Dealers who supply water, food and environmental laboratories want a plasma mass spectrometer with a four-rack XYZ autosampler, so that trace metals in a night's samples are measured unattended. Samples are in dilute nitric acid and stand open. The openings between plasma and vacuum foul, so laboratory staff must be able to clean them without letting air into the analyser or moving the instrument.

The system stands on an ordinary bench. Roughing pump, chiller (3 l/min) and computer stand elsewhere. It must take a KF25 vacuum hose, a 102 mm exhaust hose drawing 25 l/s at 300 Pa, and standard 20 mm quartz torches. A dealer's fitter must be able to lift and exchange the autosampler alone.

We build instruments in small series. We have no vacuum-tight welding, and tools for the whole product may cost €250,000.

| Target or limit | Value |
|---|---|
| Yearly volume | 300 systems |
| Samples | 4 racks of 60 tubes, 16 mm across, up to 110 mm long |
| Standards | 10 tubes, 30 mm across |
| Carried at the probe | 50 g |
| Horizontal speed | 250 mm/s |
| Vertical strokes without repair | 500,000 |
| Plasma power | 1500 W |
| Pressure at the mass filter, plasma lit | under 1e-5 mbar |
| Spectrometer's mains supply | 230 V, 2700 W |
| Exhaust air | under 100 °C |
| Bench space, without hoses | 2100 x 900 mm, 900 mm high |
| Mass | 180 kg together; autosampler 15 kg |
| Safety and emissions | IEC 61010-1, CISPR 11 |
| Works cost | €45,000 |

**Design reasoning**

**Two units, and a beam that turns a corner**

The brief joins two things that dislike each other: open acid, and a cabinet of vacuum, mains and radio frequency. One housing would put the racks against the supplies, and the fitter could not exchange the sampler alone. I make two bench units joined by a capillary.

Depth decides the ion path. The torch fires to the rear, and its axis reaches the deflector 380 mm behind the front. Deflector, gas cell, mass filter and detector need a further 538 mm to the chamber's end. In a straight line that is 918 mm, and 1053 mm with the 135 mm of shelf in front, against a limit of 900. So four rods turn the ions through 90 degrees and the chamber lies across the cabinet. The turn also keeps the plasma's light off the detector.

Without vacuum-tight welding the chamber is milled from an aluminium billet, 620 x 160 x 120 mm with 20 mm walls, under a 10 mm lid with an O-ring. For the same reason the roughing tube is bonded into a milled block where the turbo pump's exhaust joins it. A split-flow turbo pump with three inlets replaces several pumps. A partition separates the cell, at an estimated 3e-4 mbar, from the filter. About 2 l/s leak through it and the pump takes 200 l/s, so the filter sees 3e-4 x 2 / 200 = 3e-6 mbar.

**Reaching 250 tubes over acid**

Tubes at 19.5 mm pitch in four racks, ten standards and a rinse station need 403 mm of X and 263 mm of Y. A gantry would put its rails beside the open tubes. I choose one arm that comes out of a slot in a closed housing, with a brush behind the slot. Over the samples stand only the arm and a light head with its mast, cable and capillary.

The carriage rides on one 12 mm shaft. The X screw, 123 mm lower, stops it from tipping. At full reach the arm's moment is about 1.1 N m, so the nut carries 1.1 / 0.123 = 9 N sideways. That saves a second shaft, but 0.1 mm of wear in the nut becomes 0.3 mm of droop at the probe.

For the arm, carbon tube would be lighter. A 22 mm square aluminium tube with 2 mm walls bends by only about 0.04 mm under the 1.7 N head, so the cost aim settles it: aluminium, hard-anodised. The slot for the Y nut weakens it in torsion. The head hangs 26 mm to one side and twists the tip by up to 0.5 mm. A tube's mouth leaves the 3 mm probe about 5 mm each way.

The X motor drives a 25 mm lead through a 20:30 belt. For 40 N it needs 40 x 0.025 / 6.28 / 1.5 / 0.7 = 0.15 N m, and holds 0.55. The moving 1.3 kg takes 6.5 N at 5 m/s². Y needs 0.08 N m for 18 N, from a motor that holds 0.26. At 250 mm/s the motors turn at 900 and 750 rpm, where steppers lose torque, so the margin must be measured.

A Z motor on the head would carry its windings and leads over the acid. I put it inside the rear panel instead. It turns a rotor of 35 mm pitch radius, which pushes and pulls a cable through a PTFE sleeve. The pull of 6 N needs 6 x 0.035 = 0.21 N m of the motor's 0.55. The cable is a 1.2 mm stainless rope in a PA12 jacket. Its wires are about 0.13 mm thick, so the rotor strains them by 0.13 / 70 = 0.19%, or some 370 MPa in wire of 1570 MPa. The price is a soft push: the probe sinks by its own weight and cannot pierce a cap.

**Lighting the plasma, and getting at the cones**

The torch must be centred on a 1.1 mm opening. Moving the vacuum side would mean moving the chamber and pump, so the torch box moves instead, with its generator inside, on three screw slides of 3 mm travel each way. Their 2 mm leads hold without current.

For cleaning, something must get out of the way. The box has only about 10 mm free in front of it, so it goes down. The torch is drawn out by 200 mm, which makes way for a 120 mm drop. Its switch lets go after only 1.5 mm, when the lift could still shatter the quartz. Before release, any stroke beyond the working 3 mm, down or up, must be made to wait for a switched cap on the torch's 62 mm hole in the front: it proves that the torch is right out, and keeps fingers off the moving box. This need is still missed, as the model has no such cap. To be worked out are a place for its switch beside the box's path, close to the gas fittings, a hold that keeps the cap in the hole while the lift runs, and a place for it while the torch is in. The box's lid then lies at 390 mm, 15 mm below the sampler cone's flange. A drop of 100 would leave the lid in front of it. A hand enters through a 122 x 160 mm opening behind the hood, while a gate valve and the valves in the two lines from the interface hold the analyser's vacuum.

The 200 V supply gives up to 10 A to a four-transistor bridge on a water-cooled plate. At 190 V that is 1900 W. I estimate a loss of 330 W in the transistors and 50 W in the coil, leaving about 1520 W. The 1500 W heat 25 l/s of air by 1500 / (0.025 x 1.2 x 1000) = 50 K. Torch, hood, draught, coolant flow and three thermostats are contacts in one chain. If any opens, supply and igniter stop. That alone would leave the lift running, and it could crush a hand at the cones. So the hood's contact comes first in the chain, and the motors of all three slides draw their current from behind it. An open hood stops them too, and the box has to be lowered with the hood still shut.

The sample pump's four shoes press with 66 N together. Two ball bearings on a fixed spindle take this off the motor's shaft. The drain tube's bore has seven times the area of the sample and standard tubes together, so the spray chamber stays drained while the pump runs.

**What the tool money buys**

At 300 a year, moulds pay where pieces repeat: 1200 rack frames and 2400 grids in polypropylene. The standards rack, the deep corner hood and the pump's fascia are moulded too. The other large plastic covers, the base and the tray are vacuum-formed, which asks for draft, rounded edges and even walls. Frame and panels are laser-cut and bent. Small acetal and metal pieces are mostly turned or milled. Motors, screws, pumps, supplies, glassware and nickel cones are bought.

**Wiring, building, servicing**

The Y motor's leads run in an energy chain; all other sampler motors stand still. In the spectrometer the coolant couplings sit in a drained well outside the right wall, with the mains on its other side. The coolant's other joints, though, lie over the bed with the mains wiring. Before release they need drained trays beneath them.

X drive, rear panel, generator and analyser are each built aside and then fitted. The spectrometer's left, back, service and top panels close it last. The X bearing caps come off outward for a belt change, and the torch pulls out by hand.

**Check against the brief**

- Tubes and standards: met. The probe covers x from -198 to 230 mm and the last rack column lies at 204.5; in Y it covers 37 to 322.5, and the first row lies at 60. A 110 mm tube leaves 39 mm under the raised tip. The weak spot is the rinse station, which lies exactly at the left stop, with its rear well at the end of Y. I have control stop a millimetre short of both ends; the 10 mm wells allow it.
- 50 g at 250 mm/s: to be tested at speed.
- 500,000 strokes: to be tested on the cable. An unattended night with full racks is to be run too.
- 1500 W of plasma: to be tested; the losses are estimates and leave only 20 W to spare. If they prove larger, the bridge must be made to lose less, as the mains has no more to give.
- Filter pressure: 3e-6 mbar by estimate, to be tested.
- Mains: to be tested. The supplies' currents, 9 + 1.3 + 1.3 = 11.6 A, make 2670 W, with almost no reserve. For this the plasma supply must turn 2070 W into 1900, an efficiency of 92%.
- Exhaust air: about 80 °C in a 30 °C room, to be tested. A thermostat cuts out at 90.
- Bench space: met, 1840 x 815 mm and 796 high, within 2100 x 900 and 900. The open hood still leaves 200 mm to the sampler. The cable's arch is too short to rise much over 700 mm.
- Mass: 162 kg and 11.7 kg by estimate, to be weighed. One fitter's exchange of the sampler is to be tried.
- Cleaning the cones: to be tested. The lowered lid clears the cone, but the lift's motor leaves the hand only about 85 mm of height, and the cone's screws face the front. If a key can't reach them, the motor must move.
- Hoses and torch: met in size, with a KF25 clamp, a 102 mm chimney and a 20 mm bore for the torch. The air flow at 300 Pa is to be tested. So is the coolant's: all 3 l/min must pass the load coil's 3 mm bore, at about 7 m/s. That is some three times what copper tube is usually allowed, so the coil needs a bypass or a wider tube.
- IEC 61010-1 and CISPR 11: the first is missed until a switched cap guards the torch's hole and coolant leaks are kept from the mains; all else is to be tested. The generator runs free near 34 MHz, outside the bands reserved for such use, so everything rests on the screened box and its contact ring.
- Acid: missed. Nitric acid attacks acetal and nylon even when dilute, so the pieces of both over the racks must change to PEEK, and their life there is to be tested.
- Works cost and tools: not costed. Formed covers, the aluminium arm, the single shaft and the one turbo pump serve them. Quotes must be set against €45,000 and €250,000 before release.

design.py (build123d, millimetres) builds the pieces and their assembly, and ends with product, the parts list, where each made piece names the folder of its shop programs. Its other words: bodies: what moves as one, the first standing still; joins: how the copies of a body hold; joints: a tree, each at 0 in the pose drawn; stops: copies that meet at the end of a range; couples: gears, screws, belts and cables; cables: drawn only; order: each copy with the way it comes from, and how far; show: about six seconds of the product at work; beside: lies by the product; bends: pressed aside as the other moves; yearly: how many are made in a year; spec: the ratings, loads, sizes and flows of such a product; drives: what moves each axis; tools: tool points with their payload; unit: two parts of one bought reducer or screw; harnesses: wires and cables with their ends, holds and runs, cut to length. Part 1 of 7:

FILE: design.py
"""Plasma mass spectrometer with a four-rack XYZ autosampler."""

import math
from collections import namedtuple
from functools import cache

from build123d import *


X, Y, Z = Vector(1, 0, 0), Vector(0, 1, 0), Vector(0, 0, 1)
CUT, KEEP = Mode.SUBTRACT, Mode.INTERSECT
SHEET, WALL, LEAD_IN = 2, 2.5, 0.5  # sheet metal, formed covers, chamfer at a seat's mouth
PITCH = {3: 0.5, 4: 0.7, 5: 0.8, 6: 1, 8: 1.25, 10: 1.5}
CLEARANCE = {2.9: 3.4, 3: 3.4, 4: 4.5, 5: 5.5, 8: 9}
CLINCH = {3: (4.2, 6.3, 1.5), 4: (5.4, 7.9, 2)}  # shank, body, height
DISC_SPRINGS = {3: (7, 0.6), 4: (9, 1)}  # captive conical washers, pressed flat
SUNK = 0.6  # the heads in the torch box's lid lie so far below it, clear of the exhaust skirt
COUNTERSINK = 6.8 + 2 * SUNK  # the seat of an ISO 10642 M3 head
NEMA_SIDE, NEMA_PITCH, NEMA_PILOT, NEMA_SHAFT = 42.3, 31, 22, 5  # NEMA 17 flange

# Autosampler: base and housing. The origin lies under the middle of the base's front edge.
BASE_W, BASE_D, BASE_RIM, BASE_TOP, BASE_WELL, BASE_WALL = 580, 521, 4, 30, 28, 4
TUNNEL = (-236, -203)  # for the rinse tubes
FLOOR, ROOF, LIP_Y, REAR = 70, 254, 382, 515  # outer faces of the chassis
INSIDE, DECK = REAR - SHEET, FLOOR + SHEET  # and its inner faces
PLATE_IN, PLATE_OUT = 246, 254  # faces of the end plates
COVER_W, COVER_TOP, COVER_FRONT, COVER_REAR, COVER_R, COVER_DRAFT = 534, 273, 365, 517, 22, 2
SLOT_W, SLOT_H = 476, 28
LAMP = (250, 228)
COVER_SCREW_X, COVER_SCREW_Z = 259.3, (117, 215)
PILLARS, PILLAR_L = [(x, y) for x in (-250, 250) for y in (405, 490)], 60
GROMMET, LAMP_GROMMET = (120, 440), (-130, 470)
LEVELLERS = [(-170, 396), (170, 396)]
LIP_HOLES = (130, 82)  # either side of the middle of the floor's lip, at the height of its screws

# Autosampler: tray, racks, standards
TRAY_W, TRAY_Y, TRAY_RIM, TRAY_FLOOR = 544, (14, 356), 55, 37.5
PLATFORM = (438, 312)  # the base's raised field between the tray's feet carries its floor under racks, standards and rinse station
RACK_W, RACK_L, RACK_H, RACK_MID, GRID_T = 104, 246, 68, 33, 3
RACK_PITCH, RACK_PLACES, RACK_HOLE = 19.5, (5, 12), 17
RACK_POSTS = (-108, -36, 36, 108)
RACKS = [(8 + 105 * (k - 1.5), 167) for k in range(4)]
PROBE_Y, RINSE_X, RINSE_Y, STANDARDS = 320, -198, 316, [-158 + 40 * k for k in range(10)]

# X axis. Sizes of the carriage and of all that it carries count from the arm's middle plane.
ARM_X, ARM_Z = -184, 206
CARRIAGE_X, CARRIAGE_Y, CARRIAGE_LEG = (-22, 42), (386, 416), 14
X_RANGE = (-PLATE_IN - CARRIAGE_X[0] - ARM_X, PLATE_IN - CARRIAGE_X[1] - ARM_X)
DRIVE_Y, SHAFT_Z, SCREW_Z = 401, 236, 113  # the shaft lies high, the screw low
SHAFT_D, X_SCREW_D, X_LEAD, X_NUT_D, BEARING_SEAT = 12, 16, 25, 22, 18.985  # the seat is 19 N7, for a 698 bearing
CAP_PILOT, CAP_FLANGE, CAP_SCREWS = 24, (29, 48), 38  # bearing caps
BELT_PITCH, MOTOR_TEETH, SCREW_TEETH, BELT_CENTRES, PULLEY_X = 2, 20, 30, 74.93, 229  # GT2 belt of 100 teeth
X_MOTOR = Vector(222, DRIVE_Y + BELT_CENTRES, SCREW_Z)
CHAIN_Y, CHAIN_W, CHAIN_H, CHAIN_R, CHAIN_FIXED = 438, 18, 12, 29, 8
CHAIN_LOW = DECK + CHAIN_H / 2
CHAIN_HIGH = CHAIN_LOW + 2 * CHAIN_R
CHAIN_PIN, CHAIN_SHELF = 14, CHAIN_HIGH + 10.5
SENSOR_HOLES, X_SENSOR, X_FLAG, Z_SENSOR = 19, (-234, 417), (-14, -2), (53, 458)  # the X sensor stands beyond the chain's bend

# Y axis
ARM, ARM_WALL, ARM_TIP, ARM_ROOT, ARM_SLOT = 22, 2, 16, 404, 8
NOSE_Y, NOSE_SIDE, CAP_PLUG = 375, 42, 9  # the carriage's socket for the arm, and the plug of the arm's cap
Y_SCREW_D, Y_LEAD, Y_TRAVEL = 8, 20, 283
BLOCK_Y, BLOCK_SIDE, BOSS_Z = (304, 344), 32, 197
BLOCK_TOP = ARM_Z + BLOCK_SIDE / 2
LUG_HOLES, THUMB_BUSH_D, THUMB_FLANGE = (PROBE_Y - 6, PROBE_Y + 6), 4.5, 0.8

# Z axis
MAST_X, MAST_Y, MAST_D, MAST_WALL, MAST_Z, CABLE_Y = 26, 334, 12, 1.5, (204, 427), 344.5
Z_TRAVEL, SLIDER_Z, SLIDER_H, CAP_Z = 145, 236, 32, (415, 431)
PROBE_D, PROBE_TIP, PROBE_L = 3, 42, 270
SLEEVE_D, SLEEVE_SEAT, NUT_STUD, NUT_GAP = 3.2, 11, 7, 0.5  # the cable's sleeve of 1/8 inch tube, and the depth at which its ferrules sit
ROTOR, ROTOR_D, ROTOR_Y, CABLE_R, GROOVE_Y = (53, 116), 72, (518.5, 530), 35, 524
CABLE_D, ROPE_D = 1.6, 1.2  # the Z cable's jacket, and the 7x7 stainless rope in it, whose fine wires bear the bend round the rotor
CLAMP_R, CLAMP_ANGLE = 30.5, 25  # the cable's clamp, past the point where the cable meets the rotor
ANCHOR_D, ANCHOR_DEPTH, ANCHOR_MOUTH = 2, 10, 7  # the rotor's hole for the cable's end, and its countersink, which keeps the edge off the jacket
FERRULE_L, FERRULE_SEAT, FERRULE_CUP = 13, 12, 3  # the cable's end in the slider; its cup closes over the jacket
SHROUD_T, SHROUD_PIN, GUIDE_Z, GUIDE_PIVOT = 15, (93, 126), (175, 197), (10, 181)
RINSE_PUMP, PORT_X = (-188, 120), 228
SWITCH_Z, COM_Z, USB_Z, POWER_Z = 223, (180, 197), 160, 101
MAIN_BOARD, MAIN_BOARD_AT, BOARD_T, BOARD_MARGIN, STANDOFF_L = (150, 86), (-76, 122), 1.6, 5, 10
MAIN_SOCKETS = {"J1": (56, 34), "J2": (-20, 36), "J3": (20, 36), "J4": (-54, 36), "J5": (-67, -18), "J6": (-54, -36), "J7": (-19, -36), "J8": (20, -36), "J9": (54, -36)}

# Spectrometer. Its sizes count from the bench under its front right corner.
SPECTROMETER = Pos(-757, -72, 0)
BODY_W, BODY_D, BODY_TOP, BED, BED_T = 790, 655, 655, 90, 5
BOW_FROM, BOW_R = 300, 4200  # the front leans back above this height
FRONT_WALL, RIGHT_WALL, BULKHEAD, FLANGE = 72.5, -30, 258, 22  # faces of the frame
RECESS, RIM_GAP = FRONT_WALL - WALL, 0.15  # a trimmed rim stands clear of its panel
ARCH_LEFT, ARCH_RIGHT, ARCH_Z, HOOD_REACH, HOOD_TOP = (-311, -281), (281, 320), (711, 734), 280, 718
TOWER_LEFT, TOWER_REAR, TOWER_EAVES = -452, 486, 697
SKIRT_D, SKIRT_TOP, SIDE_SEAM, SIDE_END = 27, 202, 213, 610
SHELF_Z, SHELF_DISH, SHELF_DRAIN, BROW_TOP, SKIRT_PLUG, SERVICE_SCREW = (206, 226), 2, (-84, -106), 558, (66, 116), 542
EXHAUST, CHIMNEY_D, COLLAR_D, COLLAR_WALL, COLLAR_TOP = (-214, 254), 102, 110, 3.5, 776
PAN_X, PAN_Y, PAN_Z, PAN_MOUTH, DRAUGHT, OVERHEAT = (-272, -156), (160, 312), (524, 555), (-252, -172, 173, 236), (-190, 539), (-235, 539)  # the exhaust pan under the chimney and its two switches
FOAM_FREE = 20  # the free height of the pan's skirt
CHIMNEY_Z = (PAN_Z[1] + SHEET, COLLAR_TOP + 20)
PORT_Y, PORT_Z, SERVICE_X, SERVICE_Y, PORT_PLUG = 365, 131, -3, 632, (32, 350, 62)
COOLANT_Z, COOLANT_TAIL, GAS_Z = (215, 160), 14, (250, 300, 370, 445, 470, 575, 595, 615)
ELBOW_RISE, ELBOW_REACH, WATER_GROMMET, MAINS = 5.5, 20, (425, 172), (-80, 125)  # the coolant's joints lie outside the right wall, the mains enter at the back
FRONT_GAS = [(-140, 452), (-82, 455), (-140, 472)]  # auxiliary, nebulizer and plasma gas
POST_D, POST_HIGH = 12, 600  # bonded posts behind the covers
HINGE, HINGE_Z, HOOD_OPEN, CATCH = (-7, 272), (290, 555, 630), 90, (170, 610)
TORCH_X, TORCH_Z, SPRAY_Y, SPRAY_Z, BEAKER = -222, 447, -35, 398, (121, 67)
PUMP, PUMP_FACE, ROLLERS, ROLLER_R, ROLLER_D, CHANNELS = (-112, 335), 64, 12, 21, 8, (11, 19, 27, 35)
PINCH, SHOE_BACK, SHOE_OPEN = 1.4, 35, 80  # the pump tube's two walls measure 1.7
SPINDLE_D, SPINDLE_T, ROTOR_BEARINGS, ROTOR_BEARING_W = 52, 6, {"6801": (12, 14.9, 21, 4), "6800": (10, 12.9, 19, 24)}, 5  # bore, inner ring, outside and place of each bearing
ROLLER_Z, ROLLER_L, ROLLER_BORE, ROLLER_BUSH_L = 7.2, 31.6, 4.5, 5
BOX_X, BOX_Y, BOX_Z, BOX_LID_T, RIM, RIM_END = (TORCH_X - 60, TORCH_X + 60), (85, 247), (336, 510), 3, 16, 32  # torch box, and its rims for floor and lid
RIM_Z, RF_STANDOFF_L = (BOX_Z[0] + SHEET, BOX_Z[1] - BOX_LID_T), 25
COIL_R, COIL_PITCH, COIL_TURNS, COIL_D, COIL_WALL, COIL_Y, COIL_LEG = 14, 5.5, 3.5, 4, 0.5, 216, 30
COIL_L, RF_TOP = COIL_PITCH * COIL_TURNS, BOX_Z[0] + RF_STANDOFF_L + BOARD_T
TANK_D, TANK_L, TERMINAL_Y, TERMINAL_H, TERMINAL_FOOT, TERMINAL_CROSS, TERMINAL_WATER = 24, 12, (-26, 6), 38, -10, 16, 27  # the coil's capacitors and terminals
CASE, RIBBON, RIBBON_PITCH, CLAMP_T = (16.5, 21, 3.2), (5, 3.5, 0.15), 7.5, 5  # DE275 case, its six ribbon leads and its clamp
RF_BOARD, RF_BOARD_AT, RF_SOCKET, BRIDGE_AT, BRIDGE_PITCH, WINDOW_GAP = (108, 132), (TORCH_X, 166), (0, -59.5), -21, (38, 32), 1  # the bridge's four transistors lie in two windows
BRIDGE_Y = RF_BOARD_AT[1] + BRIDGE_AT
COLD_X, COLD_Y, COLD_TOP, COLD_LINK, COLD_SENSOR, WATER_Z = (TORCH_X - 51.5, TORCH_X + 43), (114, 196), 358.5, TORCH_X + 34, 185, 351  # the transistors' cold plate
COLD_PORTS = (BRIDGE_Y - BRIDGE_PITCH[1] / 2, BRIDGE_Y + BRIDGE_PITCH[1] / 2)
TORCH_BASE, TORCH_PORTS, IGNITER_Y = 46, (52, 61), 144  # auxiliary and plasma gas
SOCKET_D, SOCKET_L, SPIGOT_L, SOCKET_GLAND, TORCH_OUT = 25, 42, 32, (28.2, 2.6), 200  # the torch's mount plugs into the box
SOCKET_END, KEY_Z, KEY_D, KEY_L, KEY_SET = BOX_Y[0] + SHEET + SOCKET_L, TORCH_Z + 20, 4, 20, 8  # the mount's pin works the torch switch
TORCH_GUIDE, GUIDE_BORE, GUIDE_LEAD, GUIDE_DIMPLE = (-11, 27), 20.6, 3, (11.8, -4)  # about the socket's end
STAGE_AT, STAGE_H, STAGE_AXIS, STAGE_HOLES, STAGE_RODS, STAGE_TRAVEL, STAGE_SENSOR = (-147, 190), 56, 30, 36, 50, 3, (28, 44)
SLIDE_L, CHEEK, LIFT_Z, LIFT_DROP, LIFT_SPINE = 50, 10, 370, 120, 18  # the Z stage lowers the torch box under the cones, for cleaning them
STAGE_END, LIFT_FOOT = SLIDE_L / 2 + STAGE_TRAVEL + CHEEK, LIFT_Z - BED - 2 * STAGE_H
CHAMBER_X, CHAMBER_Y, CHAMBER_Z, CHAMBER_WALL, LID_T = (-760, -140), (300, 460), (380, 500), 20, 10
BEAM_Y, RAIL_T, RAIL_W, RAIL_X, PARTITION_X, SLIT = 380, 6, 90, (-655, -262), -405, 0.15
TURBO_X, TURBO_END, TURBO_Z, STAND_W, STAND_HOLES = (-520, -335), -215, 310, 90, 66
DOWEL_D, DOWEL_L, DOWEL_PITCH, DOWEL_TIGHT, DOWEL_SLIP = 4, 10, 28, 3.98, 4.02  # they line up the ion path
HEAD, HEAD_SCREWS, HEAD_X, DETECTOR_PORTS = (70, 110, 90), 144, (-690, -570, -390), 40  # the heads of detector, mass filter and cell on the lid
RAIL_TOP, LID_TOP = CHAMBER_Z[0] + CHAMBER_WALL + RAIL_T, CHAMBER_Z[1] + LID_T
GROOVES = {2.5: (3.3, 1.95), 3.5: (4.6, 2.7)}  # width and depth for an O-ring's cord: squeezed 22%, filled 77%
DEFLECTOR_T, BACKING_Z, TEE_X, CELL_GAS_X, VALVE_L, BARB_L = 14, 335, -67, -305, 40, 32
WALL_GROMMETS, GENERATOR_GROMMETS = [(-400, 240), (-330, 150), (-70, 300), (-345, 230)], [(110, 440), (150, 402)]
HOST_PORT, BREAKER, EARTHS, INTERLOCK = (-400, 360), (-110, 210), [(-130, 635), (-200, 635), (-270, 635), (-760, 485), (-85, 612), (-350, 125)], (150, 560)
INTERFACE_Y, INTERFACE_SIDE, SKIMMER_Y, THIRD_Y, FORELINE_Y, CROSS_Y, THERMOSTAT_Z = (265, 300), 110, 273, 296, 282, 285, TORCH_Z - 8
CHANNEL_D, CHANNEL_Y, CHANNEL_HALF, SCREEN_D, SCREEN_L = 5, 272, 34, (110, 92), 10  # the coolant's way round the sampler, and the collar that screens it
INTERSTAGE, INTERSTAGE_VALVE, INTERSTAGE_HOSE = (-297, 283), (32, 34), (324, 380)  # the line from the room behind the skimmer to the turbo pump
FEED_D, FEED_T, FEED_SCREWS = 15, 5, (-16, 18)  # a feedthrough's hole and flange; its unequal screws let it go on one way only
SAMPLER_SEAT, SKIMMER_SEAT, INLET_D, INLET_L, PILOT_PLAY, SLIM = 56, 25, 26, 8, 0.06, (70, 60)  # the cones' pilots, the housing's spigot, the slim cones' angles
CELL_X, FILTER_X, RINGS, HOLDERS, OPTICS_D, CELL_WALL, CELL_SEAT = (-380, -270), (-630, -420), (-610, -525, -440), (-610, -440, -372, -278), 50, 3, 46
LENS_SEAT, TRANSFER_D, TRANSFER_X, TRANSFER_SEAT, TRANSFER_FLANGE = 9, 10, (-417, -384), 16, 9
CONTROL_BOARD, CONTROL_BOARD_AT = (190, 86), (-430, 330)
CONTROL_SOCKETS = {"J1": (56, 34), "J2": (-56, 36), "J3": (-25, 36), "J4": (20, 36), "J5": (-50, -36), "J6": (-16, -36), "J7": (18, -36), "J8": (50, -36), "J9": (78, -24), "J10": (-81, 18)}
FOOT_BUSH = 30  # the feet screw in bushes that are welded under the plinth


# ---------------------------------------------------------------- sketches and features


def level(z):
    return Plane.XY.offset(z)


def front(y):
    """Sketches in x and z, extrudes toward the front."""
    return Plane.XZ.offset(-y)


def side(x):
    """Sketches in y and z, extrudes to the right."""
    return Plane.YZ.offset(x)


def aimed(at, way, across=None):
    """The place of a piece whose own z axis points that way."""
    return Plane(origin=at, x_dir=across, z_dir=way).location


def square(pitch, centre=(0, 0), other=None):
    return [(centre[0] + i * pitch / 2, centre[1] + k * (other or pitch) / 2) for i in (-1, 1) for k in (-1, 1)]


def polar(radius, angle, centre=(0, 0)):
    return centre[0] + radius * math.cos(math.radians(angle)), centre[1] + radius * math.sin(math.radians(angle))


def outline(*corners):
    """A face through corners (u, v); a third value is the corner's radius, or "arc" for a point on an arc between its neighbours."""
    points, stations = [Vector(c[0], c[1]) for c in corners], []
    for k, (corner, p) in enumerate(zip(corners, points)):
        before, after = points[k - 1], points[(k + 1) % len(points)]
        radius = corner[2] if len(corner) > 2 else 0
        if radius == "arc":
            stations.append((before, p, after))
        elif radius:
            a, b = (before - p).normalized(), (after - p).normalized()
            half = math.acos(a.dot(b)) / 2
            reach = radius / math.tan(half)
            stations.append((p + a * reach, p + (a + b).normalized() * (radius / math.sin(half) - radius), p + b * reach))
        else:
            stations.append((p,))
    edges = []
    for here, following in zip(stations, stations[1:] + stations[:1]):
        if len(here) == 3:
            edges.append(Edge.make_three_point_arc(*here))
        if (here[-1] - following[0]).length > 1e-6:
            edges.append(Edge.make_line(here[-1], following[0]))
    face = Face(Wire(edges))
    return face if face.normal_at().Z > 0 else outline(*corners[::-1])


def rect(u0, u1, v0, v1, radius=0):
    return outline((u0, v0, radius), (u1, v0, radius), (u1, v1, radius), (u0, v1, radius))


def pad(width, height, centre=(0, 0), radius=0):
    return rect(centre[0] - width / 2, centre[0] + width / 2, centre[1] - height / 2, centre[1] + height / 2, radius)


def disc(d, centre=(0, 0)):
    return Face(Wire.make_circle(d / 2, Plane(origin=(*centre, 0))))


def prism(plane, sketch, amount, mode=Mode.ADD, taper=0):
    extrude([plane * face for face in (sketch if isinstance(sketch, list) else [sketch])], amount, taper=taper, mode=mode)


def block(x0, x1, y0, y1, z0, z1, mode=Mode.ADD):
    prism(level(z0), rect(x0, x1, y0, y1), z1 - z0, mode)


def turned(profile, at=(0, 0, 0), way=Z, mode=Mode.ADD):
    """Revolves a closed profile of (diameter, distance along the axis)."""
    section = aimed(at, way) * (Plane.XZ * outline(*[(d / 2, z) for d, z in profile]))
    revolve(section, Axis(at, way), mode=mode)


def rod(d, at, way, length, mode=Mode.ADD):
    prism(Plane(origin=at, z_dir=way), disc(d), length, mode)


def bore(d, at, way, depth):
    rod(d, at, way, depth, CUT)


def seat(d, at, way, depth):
    """A bore with a lead-in."""
    turned([(0, 0), (d + 2 * LEAD_IN, 0), (d, LEAD_IN), (d, depth), (0, depth)], at, way, CUT)


def tap(d, at, way, depth, pitch=None):
    """A blind thread, with the tap drill's hole below it."""
    pitch = pitch or PITCH[d]
    core, drilled = d - pitch, depth + 2 * pitch
    turned([(0, 0), (d, 0), (d, depth), (core, depth), (core, drilled), (0, drilled)], at, way, CUT)


def folded(plane, line, width, t=SHEET):
    """Sheet bent to an inside radius of its thickness. The metal lies to the left of the line."""
    points = [Vector(*p) for p in line]
    ways = [(b - a).normalized() for a, b in zip(points, points[1:])]
    near, far = [], []
    for p, a, b in zip(points, ways[:1] + ways, ways + ways[-1:]):
        turn = round(a.cross(b).Z)
        q = p + Z.cross(a + b if turn else a) * t
        near.append((p.X, p.Y, {0: 0, 1: 2 * t, -1: t}[turn]))
        far.append((q.X, q.Y, {0: 0, 1: t, -1: 2 * t}[turn]))
    prism(plane, outline(*near, *far[::-1]), width)


def drafted(plane, sketch, depth, radius, inset, draft=3, crown=None):
    """The body of a formed cover, less the inset all round: drafted from its rim, topped by the crown, its edges rounded."""
    rim = Face(sketch.outer_wire().offset_2d(-inset, Kind.INTERSECTION)) if inset else sketch
    with BuildPart() as body:
        prism(plane, rim if rim.normal_at().Z > 0 else -rim, depth - inset, taper=draft)
        if crown:
            add(crown, mode=KEEP)
        normals = {}
        for face in body.faces():
            for edge in face.edges():
                normals.setdefault(edge, []).append(face.normal_at(edge @ 0.5))
        fillet([e for e, n in normals.items() if n[0].dot(n[-1]) < 0.99 and plane.to_local_coords(e @ 0.5).Z > 0.01], radius - inset)
    return body.part


def sleeve(outer, inner, length, edge=0):
    """A plain ring, tube or pin along z, with its outer edges chamfered."""
    with BuildPart() as part:
        rod(outer, (0, 0, 0), Z, length)
        if edge:
            chamfer(part.edges().filter_by(GeomType.CIRCLE), edge)
        if inner:
            bore(inner, (0, 0, 0), Z, length)
    return part.part


def board_holes(size, centre=(0, 0)):
    """At the corners, and in the middle of a wide board's long edges."""
    x, y = size[0] / 2 - BOARD_MARGIN, size[1] / 2 - BOARD_MARGIN
    return [(centre[0] + i * x, centre[1] + k * y) for i in ((-1, 0, 1) if x > y else (-1, 1)) for k in (-1, 1)]


# ---------------------------------------------------------------- places and fastenings

CARRIAGE = Pos(ARM_X, 0, 0)
ROTOR_PLACE = aimed((ROTOR[0], ROTOR_Y[0], ROTOR[1]), Y, -X)
PUMP_PLACE = SPECTROMETER * aimed((PUMP[0], PUMP_FACE, PUMP[1]), -Y, X)
LIFT_BACK = BOX_X[1] + STAGE_H
STAGES = [SPECTROMETER * aimed((*STAGE_AT, BED), Z, X), SPECTROMETER * aimed((*STAGE_AT, BED + STAGE_H), Z, Y), SPECTROMETER * aimed((LIFT_BACK, STAGE_AT[1], LIFT_Z), -X, -Z)]
STANDS = [Pos(-740, BEAM_Y), Pos(-185, BEAM_Y), Pos(-650, BEAM_Y) * Rot(0, 0, 90)]  # the third braces the other two
TERMINALS = [Pos(TORCH_X - COIL_R, COIL_Y, RF_TOP + TANK_L), Pos(TORCH_X + COIL_R, COIL_Y + COIL_L, RF_TOP + TANK_L)]
TANK_CAPACITORS = [place * Pos(0, TERMINAL_FOOT, -TANK_L) for place in TERMINALS]
COIL_CAPACITOR = TERMINALS[0] * aimed((COIL_R + TANK_L / 2, 0, TERMINAL_CROSS), -X)
BACKING_VALVE = Pos(TEE_X, PORT_Y, PORT_Z + 28)
TRANSISTORS, LEGS = square(BRIDGE_PITCH[0], (TORCH_X, BRIDGE_Y), BRIDGE_PITCH[1]), [(TORCH_X + k * BRIDGE_PITCH[0] / 2, BRIDGE_Y) for k in (-1, 1)]
RIM_SCREWS = square(50, (TORCH_X - 5, sum(BOX_Y) / 2), 140) + square(98, (TORCH_X, sum(BOX_Y) / 2), 72)[::-1]  # the last two lie on the tray's rim
CHANNEL_PORTS = [(TORCH_X + k * CHANNEL_HALF, CHANNEL_Y, TORCH_Z - INTERFACE_SIDE / 2) for k in (-1, 1)]
CHANNEL_PLUGS = [(Vector(TORCH_X + k * CHANNEL_HALF, CHANNEL_Y, TORCH_Z + CHANNEL_HALF) + way * (INTERFACE_SIDE / 2 - CHANNEL_HALF), way) for k in (-1, 1) for way in (X * k, Z)]
LID_PORTS = {"Feedthrough": [(HEAD_X[0], BEAM_Y - DETECTOR_PORTS / 2)] + [(x, BEAM_Y) for x in (*HEAD_X[1:], TORCH_X)], "Signal feedthrough": [(HEAD_X[0], BEAM_Y + DETECTOR_PORTS / 2)]}
GAUGE_PORT = (-460, BEAM_Y)
SLEEVE_ENDS = [CARRIAGE * Pos(MAST_X, CABLE_Y, CAP_Z[1]), Pos(ROTOR[0] - CABLE_R, GROOVE_Y, GUIDE_Z[1])]
SHOE_PIVOT, SHOE_RAMP, TUBE_BRIDGE, TUBE_R = (-37, 10), (37, 12), -42, ROLLER_R + ROLLER_D / 2 + PINCH / 2  # about the sample pump's axis
SHOE_STOP = Pos(*SHOE_PIVOT) * Rot(0, 0, SHOE_OPEN) * Pos(Vector(*polar(SHOE_BACK + 3, 135)) - Vector(*SHOE_PIVOT))
PLUNGER_BAR, PLUNGER_WAY = Pos(*polar(17, 45, SHOE_RAMP)) * Rot(0, 0, -45), Vector(*polar(1, 45))
CROSS_WALLS = {"Front wall": FRONT_WALL + 14, "Bulkhead": BULKHEAD + 14}  # the middle of their flanges
LOW_POSTS = {"Front skirt": [(-740, 150), (-400, 150), (-70, 150)], "Front stripe": [(-740, 217), (-520, 217)], "Left cover": [(-740, 270), (-500, 270)], "Arch left leg": [(-296, 270)]}
HIGH_POSTS = {"Left cover": [(-740, POST_HIGH), (-500, POST_HIGH)], "Arch left leg": [(-292, POST_HIGH)]}
SIDE_POSTS = {"Arch right leg": [(300.5, 260), (300.5, 600)], "Right cover": [(360, 260), (450, 260), (360, 600), (450, 600)]}
SHELF_POSTS = [(-410, -90), (-100, -90), (-410, -25), (-100, -25)]
ARCH_POSTS = [(-235, 90), (-60, 262)]
FEET = square(680, (-397, 332), 500)
FANS = [(-620, 520), (-440, 520)]
Unit = namedtuple("Unit", "centre size")  # a bought box that stands on the bed
UNITS = {"Plasma supply": Unit((-570, 165), (300, 125, 110)), "Logic supply": Unit((-330, 565), (200, 105, 50)), "Filter supply": Unit((-610, 560), (240, 130, 170)),
         "Mains filter": Unit((-130, 570), (90, 60, 50)), "Gas controller": Unit((-160, 471), (150, 60, 130)), "Flow switch": Unit((-125, 414), (50, 32, 30))}
FLOW_PORTS = (-14, 14)
UNIT_EARTHS = {name: Vector(u.size[0] / 2, 30, u.size[2] - 20) for name, u in UNITS.items() if "supply" in name}
EARTH_STUDS = {"Back panel": aimed((-310, BODY_D - SHEET, 170), -Y, -Z), "Left panel": aimed((SHEET - BODY_W, 480, 190), X, -Z), "Service panel": aimed((SERVICE_X - SHEET, SERVICE_Y - 4, 345), -X, -Z),
               "Generator tray": aimed((BOX_X[0], 106, 390), -X, -Z)}
EARTH_WASHER, EARTH_STACK = 0.6, 1.6  # a toothed washer bites into the metal under each lug

# A set of screws: standard, diameter, length; the points under the heads and the way the shanks point; the pieces that they pass and how thick these are together;
# the made piece that they hold in, by a tapped hole, or by a clinch nut behind it; the places of the assembly that the points belong to.
# Steel set screws, and the screws of motors and of all that moves, go in with threadlocker.
Screws = namedtuple("Screws", "kind d length seats way through grip into clinch places", defaults=((), 0, "", False, (Pos(),)))
ON_CARRIAGE, ON_ROTOR, ON_PUMP, ON_STAGES, ON_BED = ({"places": p} for p in ([CARRIAGE], [ROTOR_PLACE], [PUMP_PLACE], STAGES, [SPECTROMETER]))
EDGE, SPRING_T = (PLATE_IN + PLATE_OUT) / 2, DISC_SPRINGS[3][1]
CLAMP_STACK = CASE[2] + CLAMP_T + SPRING_T


def at_x(x, points):
    return [(x, y, z) for y, z in points]


def at_y(y, points):
    return [(x, y, z) for x, z in points]


def at_z(z, points):
    return [(x, y, z) for x, y in points]


def pair(centre, pitch):
    return [(centre[0], centre[1] + k * pitch / 2) for k in (-1, 1)]


def posts(*tables):
    return [point for table in tables for points in table.values() for point in points]


def at_each(places, points):
    return [tuple((place * Pos(point)).position) for place in places for point in points]


SCREWS = {
    "floor": Screws("Pan", 3, 8, at_y(LIP_Y, [(-EDGE, LIP_HOLES[1]), (EDGE, LIP_HOLES[1])]), Y, ["Chassis floor"], SHEET, "End plate"),
    "roof": Screws("Pan", 3, 8, at_z(ROOF, square(2 * EDGE, (0, 455), 60)), -Z, ["Rear panel"], SHEET, "End plate"),
    "rear panel": Screws("Pan", 4, 10, at_y(REAR, [(-EDGE, 86), (EDGE, 86)]), -Y, ["Rear panel"], SHEET, "End plate"),
    "filler": Screws("Pan", 3, 6, at_z(ROOF + SHEET, [(-180, 500), (180, 500)]), -Z, ["Filler strip"], SHEET, "Rear panel", True),
    "shaft left": Screws("Button", 5, 16, [(-PLATE_OUT, DRIVE_Y, SHAFT_Z)], X, ["End plate"], 6),
    "shaft right": Screws("Button", 5, 16, [(PLATE_OUT, DRIVE_Y, SHAFT_Z)], -X, ["End plate"], 6),
    "cap left": Screws("Button", 3, 6, at_x(2 - PLATE_OUT, pair((DRIVE_Y, SCREW_Z), CAP_SCREWS)), X),
    "cap right": Screws("Button", 3, 6, at_x(PLATE_OUT - 2, pair((DRIVE_Y, SCREW_Z), CAP_SCREWS)), -X, (), 2, "End plate"),
    "X motor": Screws("Cap", 3, 6, at_x(X_MOTOR.X + SHEET, square(NEMA_PITCH, (X_MOTOR.Y, SCREW_Z))), -X, ["Motor bracket"], SHEET),
    "motor pulley": Screws("Set", 3, 6, [(PULLEY_X + 4, X_MOTOR.Y, SCREW_Z - 8)], Z),
    "screw pulley": Screws("Set", 3, 6, [(PULLEY_X + 4, DRIVE_Y, SCREW_Z + 10)], -Z),
    "motor bracket": Screws("Cap", 3, 6, at_z(DECK + SHEET, pair((233, X_MOTOR.Y), 27)), -Z, (), SHEET, "Chassis floor", True),
    "floor sensors": Screws("Cap", 3, 8, at_z(DECK + 3, pair(X_SENSOR, SENSOR_HOLES) + pair(Z_SENSOR, SENSOR_HOLES)), -Z, (), 3, "Chassis floor", True),
    "chain": Screws("Button", 3, 6, at_z(DECK + 1.5, pair((CHAIN_FIXED + 17, CHAIN_Y), 11)), -Z, ["Energy chain"], 1.5, "Chassis floor", True),
    "Z motor": Screws("Pan", 3, 6, at_y(REAR, square(NEMA_PITCH, ROTOR)), -Y, ["Rear panel"], SHEET),
    "shroud": Screws("Pan", 4, 20, at_y(REAR + SHROUD_T, [(94, 152), (32, 154), (94, 81), (18, 81)]), -Y, ["Rotor shroud"], SHROUD_T, "Rear panel", True),
    "guide block": Screws("Pan", 4, 20, at_y(REAR + SHROUD_T + 0.8, [GUIDE_PIVOT]), -Y, (), SHROUD_T + 0.8, "Rear panel", True),
    "guide stop": Screws("Pan", 3, 6, [(14, REAR, 170)], -Y, (), 0, "Rear panel", True),
    "rinse pump": Screws("Pan", 4, 8, at_y(REAR + 3, square(62, (-201, 122))), -Y, ["Rinse pump"], 3, "Rear panel", True),
    "access cover": Screws("Pan", 4, 8, at_y(REAR + SHEET, square(138, (-163, 203), 60)), -Y, ["Access cover"], SHEET, "Rear panel", True),
    "serial sockets": Screws("Jack", 3, 6, at_y(REAR, [(PORT_X + k * 12.5, z) for z in COM_Z for k in (-1, 1)]), -Y, ["Rear panel"], SHEET),
    "main board": Screws("Pan", 3, 6, at_y(REAR - STANDOFF_L - BOARD_T, board_holes(MAIN_BOARD, MAIN_BOARD_AT)), Y),
    "front cover": Screws("Pan", 4, 10, at_y(REAR, [(k * COVER_SCREW_X, z) for k in (1, -1) for z in COVER_SCREW_Z]), -Y, ["Rear panel"], SHEET),
    "bottom cover": Screws("Pan", 4, 8, at_z(FLOOR - BASE_WALL - PILLAR_L - SHEET, PILLARS), Z, ["Bottom cover"], SHEET),
    "nut collar": Screws("Cap", 3, 10, at_x(CARRIAGE_LEG + 3, square(22, (DRIVE_Y, SCREW_Z))), -X, ["Nut collar"], 3, "Carriage", **ON_CARRIAGE),
    "bushes": Screws("Set", 4, 4, at_y(DRIVE_Y - 14.5, [(-7, SHAFT_Z), (27, SHAFT_Z)]), Y, **ON_CARRIAGE),
    "Y motor": Screws("Cap", 3, 30, at_y(CARRIAGE_Y[0] + 4, square(NEMA_PITCH, (0, ARM_Z))), Y, ["Carriage"], 26, **ON_CARRIAGE),
    "coupling rear": Screws("Set", 3, 4, [(0, 399, ARM_Z + 6)], -Z, **ON_CARRIAGE),
    "coupling front": Screws("Set", 3, 4, [(0, 381, ARM_Z + 6)], -Z, **ON_CARRIAGE),
    "arm": Screws("Set", 5, 10, [(-ARM / 2 - 10, 395, ARM_Z)], X, **ON_CARRIAGE),
    "arm below": Screws("Set", 5, 10, [(0, NOSE_Y + 5, ARM_Z - ARM / 2 - 10)], Z, **ON_CARRIAGE),
    "arm cap": Screws("Flush", 3, 8, [(0, ARM_TIP + 5, ARM_Z - ARM / 2)], Z, ["Arm"], ARM_WALL, **ON_CARRIAGE),
    "Y sensor": Screws("Cap", 3, 8, at_y(CARRIAGE_Y[0] - 3, pair((MAST_X, BOSS_Z - 1), SENSOR_HOLES)), Y, (), 3, "Carriage", **ON_CARRIAGE),
    "chain bracket": Screws("Cap", 3, 8, at_y(CARRIAGE_Y[1] + SHEET, [(-14, 131), (4, 131)]), -Y, ["Chain bracket"], SHEET, "Carriage", **ON_CARRIAGE),
    "chain end": Screws("Tapping", 2.9, 9.5, at_z(CHAIN_SHELF, pair((CHAIN_PIN, CHAIN_Y), 24.5)), -Z, ["Chain bracket"], SHEET, "Chain end", **ON_CARRIAGE),
    "Y block": Screws("Thumb", 3, 10, at_z(BLOCK_TOP + THUMB_FLANGE, [(0, y) for y in LUG_HOLES]), -Z, **ON_CARRIAGE),
    "probe guide": Screws("PEEK", 3, 8, [(MAST_X, MAST_Y, BOSS_Z - SHEET)], Z, ["Probe guide"], SHEET, **ON_CARRIAGE),
    "gibs below": Screws("Gib", 4, 5, at_z(ARM_Z - BLOCK_SIDE / 2 - 0.03, [(0, BLOCK_Y[0] + 5), (0, BLOCK_Y[1] - 5)]), Z, into="Y block", **ON_CARRIAGE),
    "gibs left": Screws("Gib", 4, 5, at_x(-BLOCK_SIDE / 2 - 0.03, [(BLOCK_Y[0] + 5, ARM_Z), (BLOCK_Y[1] - 5, ARM_Z)]), X, into="Y block", **ON_CARRIAGE),
    "mast": Screws("Set", 3, 4, [(MAST_X + 10, MAST_Y, 212)], -X, **ON_CARRIAGE),
    "mast cap": Screws("Set", 3, 4, [(MAST_X, MAST_Y - 10, 421)], Y, **ON_CARRIAGE),
    "cable end": Screws("Set", 3, 4, [(MAST_X, CABLE_Y + 5.5, SLIDER_Z + SLIDER_H - 6)], -Y, **ON_CARRIAGE),
    "probe": Screws("Thumb", 3, 6, at_y(PROBE_Y - PROBE_D / 2 - 6, pair((MAST_X, SLIDER_Z + SLIDER_H / 2), 14)), Y, **ON_CARRIAGE),
    "rotor": Screws("Set", 4, 8, [(0, 10, 5.5)], -Y, **ON_ROTOR),
    "cable clamp": Screws("Thumb", 3, 6, [(*polar(CLAMP_R, -CLAMP_ANGLE), ROTOR_Y[1] - ROTOR_Y[0])], -Z, **ON_ROTOR),
    "Z flag": Screws("Set", 3, 4, [(ROTOR[0], 460, ROTOR[1] + 6)], -Z),
    "plinth": Screws("Cap", 5, 8, at_z(BED - BED_T - 3, [(x, y) for x in (-759, -60) for y in (54, 235, 608)]), Z, ["Plinth"], 3, "Bed plate", **ON_BED),
    "front wall": Screws("Pan", 4, 8, at_z(BED + SHEET, [(x, FRONT_WALL + 14) for x in (-710, -400, -90)]), -Z, ["Front wall"], SHEET, "Bed plate", **ON_BED),
    "bulkhead": Screws("Pan", 4, 8, at_z(BED + SHEET, [(x, BULKHEAD + 14) for x in (-740, -400, -90)]), -Z, ["Bulkhead"], SHEET, "Bed plate", **ON_BED),
    "right wall foot": Screws("Pan", 4, 8, at_z(BED + SHEET, [(RIGHT_WALL - 14, y) for y in (130, 420, 530)]), -Z, ["Right wall"], SHEET, "Bed plate", **ON_BED),
    **{f"{wall} right": Screws("Pan", 4, 8, at_x(RIGHT_WALL, pair((y, 370), 460)), -X, ["Right wall"], SHEET, wall, True, **ON_BED) for wall, y in CROSS_WALLS.items()},
    **{f"{wall} left": Screws("Pan", 4, 8, at_x(-BODY_W, pair((y, 370), 460)), X, ["Left panel"], SHEET, wall, True, **ON_BED) for wall, y in CROSS_WALLS.items()},
    "back left": Screws("Pan", 4, 8, at_y(BODY_D, [(-BODY_W + 14, z) for z in (140, 370, 600)]), -Y, ["Back panel"], SHEET, "Left panel", True, **ON_BED),
    "back right": Screws("Pan", 4, 8, at_y(BODY_D + SHEET, [(RIGHT_WALL - 14, z) for z in (140, 370, 600)]), -Y, ["Back panel", "Service panel"], 2 * SHEET, "Right wall", True, **ON_BED),
    **{f"{wall} top": Screws("Pan", 4, 8, at_z(BODY_TOP, [(-740, y), (-500, y)]), -Z, ["Top panel"], SHEET, wall, True, **ON_BED) for wall, y in CROSS_WALLS.items()},
    "top rear": Screws("Pan", 4, 8, at_z(BODY_TOP, [(x, BODY_D - 14) for x in (-740, -400, -90)]), -Z, ["Top panel"], SHEET, "Back panel", True, **ON_BED),
    "panel standoff": Screws("Pan", 4, 8, [(RIGHT_WALL - SHEET, SERVICE_Y, SERVICE_SCREW)], X, ["Right wall"], SHEET, **ON_BED),
    "service panel": Screws("Cap", 4, 8, [(SERVICE_X, SERVICE_Y, SERVICE_SCREW)], -X, ["Service panel"], SHEET, **ON_BED),
    "right skirt": Screws("Pan", 4, 8, at_z(BED + SHEET, [(-14, y) for y in (60, 300, 430, 580)]), -Z, ["Right skirt"], SHEET, "Bed plate", **ON_BED),
    "shelf bracket": Screws("Pan", 4, 8, at_y(FRONT_WALL - 3, [(x, 192) for x in (-420, -255, -90)]), Y, ["Shelf bracket"], 3, "Front wall", True, **ON_BED),
    "shelf": Screws("Pan", 4, 12, at_z(SHELF_Z[0] - 3, SHELF_POSTS), Z, ["Shelf bracket"], 3, **ON_BED),
    "front posts": Screws("Pan", 4, 10, at_y(FRONT_WALL + SHEET, posts(LOW_POSTS, HIGH_POSTS)), -Y, ["Front wall"], SHEET, **ON_BED),
    "side posts": Screws("Pan", 4, 10, at_x(RIGHT_WALL - SHEET, posts(SIDE_POSTS)), X, ["Right wall"], SHEET, **ON_BED),
    "arch posts": Screws("Pan", 4, 10, at_z(BODY_TOP - SHEET, ARCH_POSTS), Z, ["Top panel"], SHEET, **ON_BED),
    "units": Screws("Pan", 4, 8, [(u.centre[0] + k * (u.size[0] / 2 + 8), u.centre[1], BED + SHEET) for u in UNITS.values() for k in (-1, 1)], -Z, (), SHEET, "Bed plate", **ON_BED),
    "earth": Screws("Pan", 4, 8, at_z(BED + EARTH_STACK, EARTHS), -Z, (), EARTH_STACK, "Bed plate", **ON_BED),
    "unit earths": Screws("Pan", 4, 8, [Vector(*UNITS[name].centre, BED) + point + X * EARTH_STACK for name, point in UNIT_EARTHS.items()], -X, **ON_BED),
    "fans": Screws("Pan", 4, 35, at_y(BODY_D, [p for fan in FANS for p in square(105, fan)]), -Y, ["Back panel"], SHEET + 25, **ON_BED),
    "hinges": Screws("Pan", 4, 8, at_x(RIGHT_WALL - SHEET, [p for z in HINGE_Z for p in pair((HINGE[1] - 34, z), 18)]), X, ["Right wall"], SHEET, **ON_BED),
    "catch": Screws("Pan", 4, 10, at_x(RIGHT_WALL - SHEET, pair(CATCH, 24)), X, ["Right wall"], SHEET, **ON_BED),
    "interlock": Screws("Pan", 3, 16, at_x(RIGHT_WALL - SHEET - 12, pair(INTERLOCK, 22)), X, ["Interlock switch"], 12, "Right wall", True, **ON_BED),
    "control board": Screws("Pan", 3, 6, at_y(BULKHEAD + SHEET - STANDOFF_L - BOARD_T, board_holes(CONTROL_BOARD, CONTROL_BOARD_AT)), Y, **ON_BED),
    "stand feet": Screws("Cap", 5, 10, at_each(STANDS, at_z(BED + 3, pair((-16, 0), STAND_HOLES))), -Z, (), 3, "Bed plate", **ON_BED),
    "stand tops": Screws("Cap", 5, 12, at_each(STANDS, at_z(CHAMBER_Z[0] - 3, pair((19, 0), STAND_HOLES))), Z, (), 3, "Vacuum chamber", **ON_BED),
    "turbo pump": Screws("Cap", 8, 20, at_z(CHAMBER_Z[0] - 10, [p for x in TURBO_X for p in square(100, (x, BEAM_Y), 132)]), Z, ["Turbo pump"], 10, "Vacuum chamber", **ON_BED),
    "foreline block": Screws("Cap", 5, 45, at_z(BED + 40, pair((TEE_X, PORT_Y), 50)), -Z, ["Foreline block"], 40, "Bed plate", **ON_BED),
    "chamber lid": Screws("Cap", 5, 20, at_z(LID_TOP, [p for x in (-748, -550, -350, -152) for p in pair((x, BEAM_Y), 147)]), -Z, ["Chamber lid"], LID_T, "Vacuum chamber", **ON_BED),
    "heads": Screws("Cap", 4, 8, at_z(LID_TOP + SHEET, [p for x in HEAD_X for p in pair((x, BEAM_Y), HEAD_SCREWS)]), -Z, **ON_BED),
    "feedthroughs": Screws("Cap", 3, 10, at_z(LID_TOP + FEED_T, [(x + aside, y) for x, y in posts(LID_PORTS) for aside in FEED_SCREWS]), -Z, (), FEED_T, "Chamber lid", **ON_BED),
    "optics rail": Screws("Cap", 4, 12, at_z(RAIL_TOP, [p for x in RAIL_X for p in pair((x, BEAM_Y), 76)]), -Z, ["Optics rail"], RAIL_T, "Vacuum chamber", **ON_BED),
    "optics holders": Screws("Cap", 4, 12, at_z(RAIL_TOP - RAIL_T + 4, [p for x in (*HOLDERS, PARTITION_X) for p in pair((x, BEAM_Y), 52)]), Z, ["Optics rail"], 2, **ON_BED),
    "optics": Screws("Set", 4, 8, at_z(TORCH_Z + OPTICS_D / 2 + 8, [(x, BEAM_Y) for x in HOLDERS]), -Z, **ON_BED),
    "gate valve": Screws("Cap", 4, 20, at_y(CHAMBER_Y[0] + 7, [(TORCH_X + k * 19, TORCH_Z) for k in (-1, 1)]), Y, ["Vacuum chamber"], CHAMBER_WALL - 7, **ON_BED),
    "deflector": Screws("Sprung", 4, 14, at_z(RAIL_TOP + 10, pair((TORCH_X, BEAM_Y), 64)), -Z, ["Deflector base"], 10, "Optics rail", **ON_BED),
    "deflector rods": Screws("Sprung", 4, 12, at_z(RAIL_TOP + 6, square(28, (TORCH_X, BEAM_Y))), Z, ["Deflector base"], 5, **ON_BED),
    "cell exit": Screws("Sprung", 3, 10, at_x(CELL_X[0] - SPRING_T, square(14, (BEAM_Y, TORCH_Z))), X, **ON_BED),
    "cell entry": Screws("Sprung", 3, 10, at_x(CELL_X[1] + SPRING_T, square(14, (BEAM_Y, TORCH_Z))), -X, **ON_BED),
    "detector": Screws("Cap", 4, 10, at_z(RAIL_TOP + 6, pair((-685, BEAM_Y), 64)), -Z, ["Detector"], 6, "Optics rail", **ON_BED),
    "interface": Screws("Cap", 5, 45, at_y(INTERFACE_Y[0], square(86, (TORCH_X, TORCH_Z))), Y, ["Interface housing"], 35, "Vacuum chamber", **ON_BED),
    "sampler": Screws("Button", 3, 8, at_y(INTERFACE_Y[0] - 3, square(54, (TORCH_X, TORCH_Z))), Y, (), 3, "Interface housing", **ON_BED),
    "skimmer": Screws("Button", 3, 8, at_y(SKIMMER_Y - 3, pair((TORCH_X, TORCH_Z), 33)), Y, (), 3, "Interface housing", **ON_BED),
    "third cone": Screws("Button", 3, 8, at_y(THIRD_Y - 3, pair((TORCH_X, TORCH_Z), 17)), Y, (), 3, "Interface housing", **ON_BED),
    "interface valve": Screws("Cap", 4, 14, at_z(TORCH_Z - INTERFACE_SIDE / 2 - 6, [(TORCH_X + k * 20.5, FORELINE_Y) for k in (-1, 1)]), Z, ["Interface valve"], 6, "Interface housing", **ON_BED),

    "interstage valve": Screws("Cap", 3, 40, at_x(TORCH_X - INTERFACE_SIDE / 2 - INTERSTAGE_VALVE[1], square(25, (INTERSTAGE[1], TORCH_Z))), X, ["Interstage valve"], INTERSTAGE_VALVE[1], "Interface housing", **ON_BED),
    "screen collar": Screws("Cap", 3, 12, at_y(INTERFACE_Y[0] - 6.5, square(92, (TORCH_X, TORCH_Z), 42)), Y, ["Screen collar"], 6.5, "Interface housing", **ON_BED),
    "stage on bed": Screws("Cap", 4, 8, at_z(BED + 3, square(STAGE_HOLES, STAGE_AT)), -Z, (), 3, "Bed plate", **ON_BED),
    "stage Y": Screws("Cap", 4, 12, at_z(3, square(STAGE_HOLES)), -Z, places=STAGES[1:2]),
    "lift column": Screws("Button", 4, 20, at_x(LIFT_FOOT - CHEEK, square(STAGE_HOLES, (0, LIFT_BACK - STAGE_AT[0]))), X, ["Lift column"], CHEEK, places=STAGES[2:]),
    "stage motors": Screws("Cap", 3, 40, at_x(-72, square(NEMA_PITCH, (0, STAGE_AXIS))), X, **ON_STAGES),
    "stage nuts": Screws("Set", 4, 8, [(-12, 0, STAGE_AXIS + 14)], -Z, **ON_STAGES),
    "stage rods": Screws("Set", 4, 8, at_z(STAGE_AXIS + 12, pair((STAGE_END - CHEEK / 2, 0), STAGE_RODS)), -Z, places=STAGES[:2]),
    "lift rods": Screws("Set", 4, 8, at_z(STAGE_AXIS + 12, pair((LIFT_FOOT - CHEEK / 2, 0), STAGE_RODS)), -Z, places=STAGES[2:]),
    "torch box": Screws("Cap", 4, 12, at_x(BOX_X[1] - SHEET, square(STAGE_HOLES, (STAGE_AT[1], LIFT_Z))), X, ["Torch box"], SHEET, **ON_BED),
    "generator front": Screws("Pan", 3, 6, at_y(BOX_Y[0], pair((BOX_X[0] + 12, 430), 100)), Y, ["Torch box"], SHEET, "Generator tray", True, **ON_BED),
    "generator rear": Screws("Pan", 3, 6, at_y(BOX_Y[1], pair((BOX_X[0] + 12, 376), 44)), -Y, ["Torch box"], SHEET, "Generator tray", True, **ON_BED),
    "generator floor": Screws("Pan", 3, 6, at_z(BOX_Z[0], RIM_SCREWS[:-2]), Z, ["Generator tray"], SHEET, "Torch box", True, **ON_BED),
    "box lid": Screws("Sunk", 3, 8, at_z(BOX_Z[1] - SUNK, RIM_SCREWS[:-2]), -Z, ["Box lid"], BOX_LID_T - SUNK, "Torch box", True, **ON_BED),
    "box lid left": Screws("Sunk", 3, 8, at_z(BOX_Z[1] - SUNK, RIM_SCREWS[-2:]), -Z, ["Box lid"], BOX_LID_T - SUNK, "Generator tray", True, **ON_BED),
    "RF board": Screws("Pan", 3, 6, at_z(RF_TOP, board_holes(RF_BOARD, RF_BOARD_AT)), -Z, **ON_BED),
    "cold plate": Screws("Pan", 3, 8, at_z(BOX_Z[0], square(60, (TORCH_X - 5, 165), 40)), Z, ["Generator tray"], SHEET, "Cold plate", **ON_BED),
    "transistors": Screws("Sprung", 3, 16, at_z(RF_TOP - BOARD_T + CLAMP_STACK, LEGS), -Z, (), CLAMP_STACK, "Cold plate", **ON_BED),
    "tank feet": Screws("Pan", 4, 6, at_each(TERMINALS, [(0, TERMINAL_FOOT, -TANK_L - BOARD_T)]), Z, **ON_BED),
    "tank": Screws("Cap", 4, 20, at_each(TERMINALS[1:], [(COIL_R - TANK_L / 2, -COIL_L, TERMINAL_CROSS)]), -X, **ON_BED),
    "igniter": Screws("Cap", 3, 8, at_x(BOX_X[0] + SHEET + 3, pair((IGNITER_Y, TORCH_Z), 40)), -X, ["Igniter"], 3, "Generator tray", True, **ON_BED),
    "torch guide": Screws("Set", 3, 10, [(TORCH_X - GUIDE_DIMPLE[0] - 10, SOCKET_END + GUIDE_DIMPLE[1], TORCH_Z)], X, **ON_BED),
    "injector holder": Screws("Cap", 3, 12, at_y(38, [polar(19, angle, (TORCH_X, TORCH_Z)) for angle in (45, 225)]), Y, (), 6, "Torch mount", **ON_BED),
    "torch socket": Screws("Cap", 3, 8, at_y(BOX_Y[0], [(TORCH_X + k * 19, TORCH_Z) for k in (-1, 1)]), Y, ["Torch box"], SHEET, "Torch socket", **ON_BED),
    "pump plate": Screws("Pan", 4, 16, at_y(PUMP_FACE, square(100, PUMP)), Y, ["Inlet fascia"], FRONT_WALL - PUMP_FACE, "Front wall", True, **ON_BED),
    "pump motor": Screws("Cap", 3, 12, at_z(-3.5, square(NEMA_PITCH)), -Z, ["Pump plate"], 2.5, **ON_PUMP),
    "pump rotor": Screws("Set", 4, 8, [(0, 10, 34.5)], -Y, **ON_PUMP),
    "plunger bar": Screws("Cap", 3, 8, at_z(-2.5, [polar(17 + k * 4.5, 45, SHOE_RAMP) for k in (-1, 1)]), Z, ["Pump plate"], 2.5, **ON_PUMP),
    "tube bridge": Screws("Cap", 3, 10, at_z(-2.5, [(-12, TUBE_BRIDGE), (12, TUBE_BRIDGE)]), Z, ["Pump plate"], 2.5, "Tube bridge", **ON_PUMP),
}


def screw_holes(*pieces):
    """Cuts the clearance holes, threads and clinch holes that the screws need in a piece."""
    for stud in (EARTH_STUDS[piece] for piece in pieces if piece in EARTH_STUDS):
        prism(Plane(stud), disc(4), -SHEET, CUT)
    for s in SCREWS.values():
        for point in map(Vector, s.seats):
            if any(piece in s.through for piece in pieces):
                bore(CLEARANCE[s.d], point, s.way, s.grip)
                if s.kind == "Sunk":
                    turned([(0, 0), (COUNTERSINK, 0), (0, COUNTERSINK / 2)], point - s.way * SUNK, s.way, CUT)
            if s.into in pieces and s.clinch:
                bore(CLINCH[s.d][0], point + s.way * s.grip, s.way, SHEET)
            elif s.into in pieces and s.kind == "Tapping":
                bore(round(0.8 * s.d, 1), point + s.way * s.grip, s.way, s.length)
            elif s.into in pieces:
                tap(s.d, point + s.way * s.grip, s.way, s.length - s.grip + 2 * PITCH[s.d])


# ---------------------------------------------------------------- autosampler: base, cover, tray and racks


@cache
def base_body(inset):
    rim, half, high = level(BASE_RIM), COVER_W / 2 - 1, FLOOR - BASE_RIM
    y0, y1 = COVER_FRONT + 1, BASE_D + 1
    with BuildPart() as body:
        notch = [(-17, 0, 9), (-10, 6, 3), (10, 6, 3), (17, 0, 9)]  # for a finger under the tray
        add(drafted(rim, outline((-BASE_W / 2, 0, 20), *notch, (BASE_W / 2, 0, 20), (BASE_W / 2, BASE_D, 20), (-BASE_W / 2, BASE_D, 20)), BASE_TOP - BASE_RIM, 6, inset))
        prism(Plane((0, sum(TRAY_Y) / 2, BASE_TOP + 1 - inset), X, -Z), pad(TRAY_W + 0.8 * inset, TRAY_Y[1] - TRAY_Y[0] + 0.8 * inset, radius=25 + 0.4 * inset), 3, CUT, 45)  # the tray's well
        if not inset:
            fillet(body.faces().sort_by(Axis.Z)[-1].inner_wires()[0].edges(), BASE_WALL)
        add(drafted(rim, pad(*PLATFORM, (0, sum(TRAY_Y) / 2), 25), TRAY_FLOOR - WALL - BASE_RIM, 10, inset))  # platform
        add(drafted(rim, outline((TUNNEL[1], y0, 11), (half, y0, 22), (half, y1, 11), (TUNNEL[1], y1, 11)), high, 6, inset))  # plinth
        add(drafted(rim, outline((-half, y0, 18), (TUNNEL[0], y0, 11), (TUNNEL[0], y1, 11), (-half, y1, 11)), high, 6, inset))
        add(drafted(rim, rect(TUNNEL[0] - 16, TUNNEL[1] + 20, y0 + 8, y1 - 2), 50, 6, inset))  # the tunnel's floor
        add(drafted(rim, rect(-86, 86, y1 - 40, y1 + 2), high - 2, 6, inset))  # raised field in the rear face
    return body.part


def base_openings():
    nuts = [p[:2] for s in SCREWS.values() if s.into == "Chassis floor" for p in s.seats if p[0] > TUNNEL[1]]
    return [disc(8, p) for p in nuts] + [disc(5, p) for p in PILLARS] + [disc(30, GROMMET)]


def make_base():
    with BuildPart() as part:
        add(base_body(0))
        add(base_body(BASE_WALL), mode=CUT)
        prism(level(FLOOR), base_openings(), -BASE_WALL - 1, CUT)
    return part.part


def make_bottom_cover():
    with BuildPart() as part:
        prism(level(FLOOR - BASE_WALL - PILLAR_L), rect(-258, 258, 378, 512, 8), -SHEET)
        screw_holes("Bottom cover")
    return part.part


@cache
def front_cover_body(inset):
    with BuildPart() as body:
        add(drafted(front(COVER_REAR), rect(-COVER_W / 2, COVER_W / 2, FLOOR - 32, COVER_TOP), COVER_REAR - COVER_FRONT, COVER_R, inset, COVER_DRAFT))
        add(drafted(front(COVER_FRONT + 24), pad(20, 30, LAMP, 9.5), 24.5, 3.5, inset))  # the lamp's boss on the corner
    return body.part


def front_cover_openings():
    return [pad(SLOT_W, SLOT_H, (0, ARM_Z), 5), disc(6, LAMP)]


def make_front_cover():
    with BuildPart() as part:
        add(front_cover_body(0))
        add(front_cover_body(WALL), mode=CUT)
        split(bisect_by=level(FLOOR))
        prism(front(COVER_FRONT + 6), front_cover_openings(), 8, CUT)
    return part.part


def make_cover_block():
    """Bonded to the cover's drafted side; its origin is the screw's point on the rear panel."""
    length, slope = 18, math.tan(math.radians(COVER_DRAFT))
    wall = COVER_W / 2 - WALL - COVER_SCREW_X - (COVER_REAR - INSIDE) * slope
    with BuildPart() as part:
        prism(level(-7), outline((-4.7, 0), (-4.7, -length), (wall - length * slope, -length), (wall, 0)), 14)
        tap(4, (0, 0, 0), -Y, 10)
    return part.part


def tray_pegs():
    ends = (RACK_PLACES[1] - 1) * RACK_PITCH
    return [p for rack in RACKS for p in pair(rack, ends)] + [(STANDARDS[1], PROBE_Y), (STANDARDS[-1], PROBE_Y)]
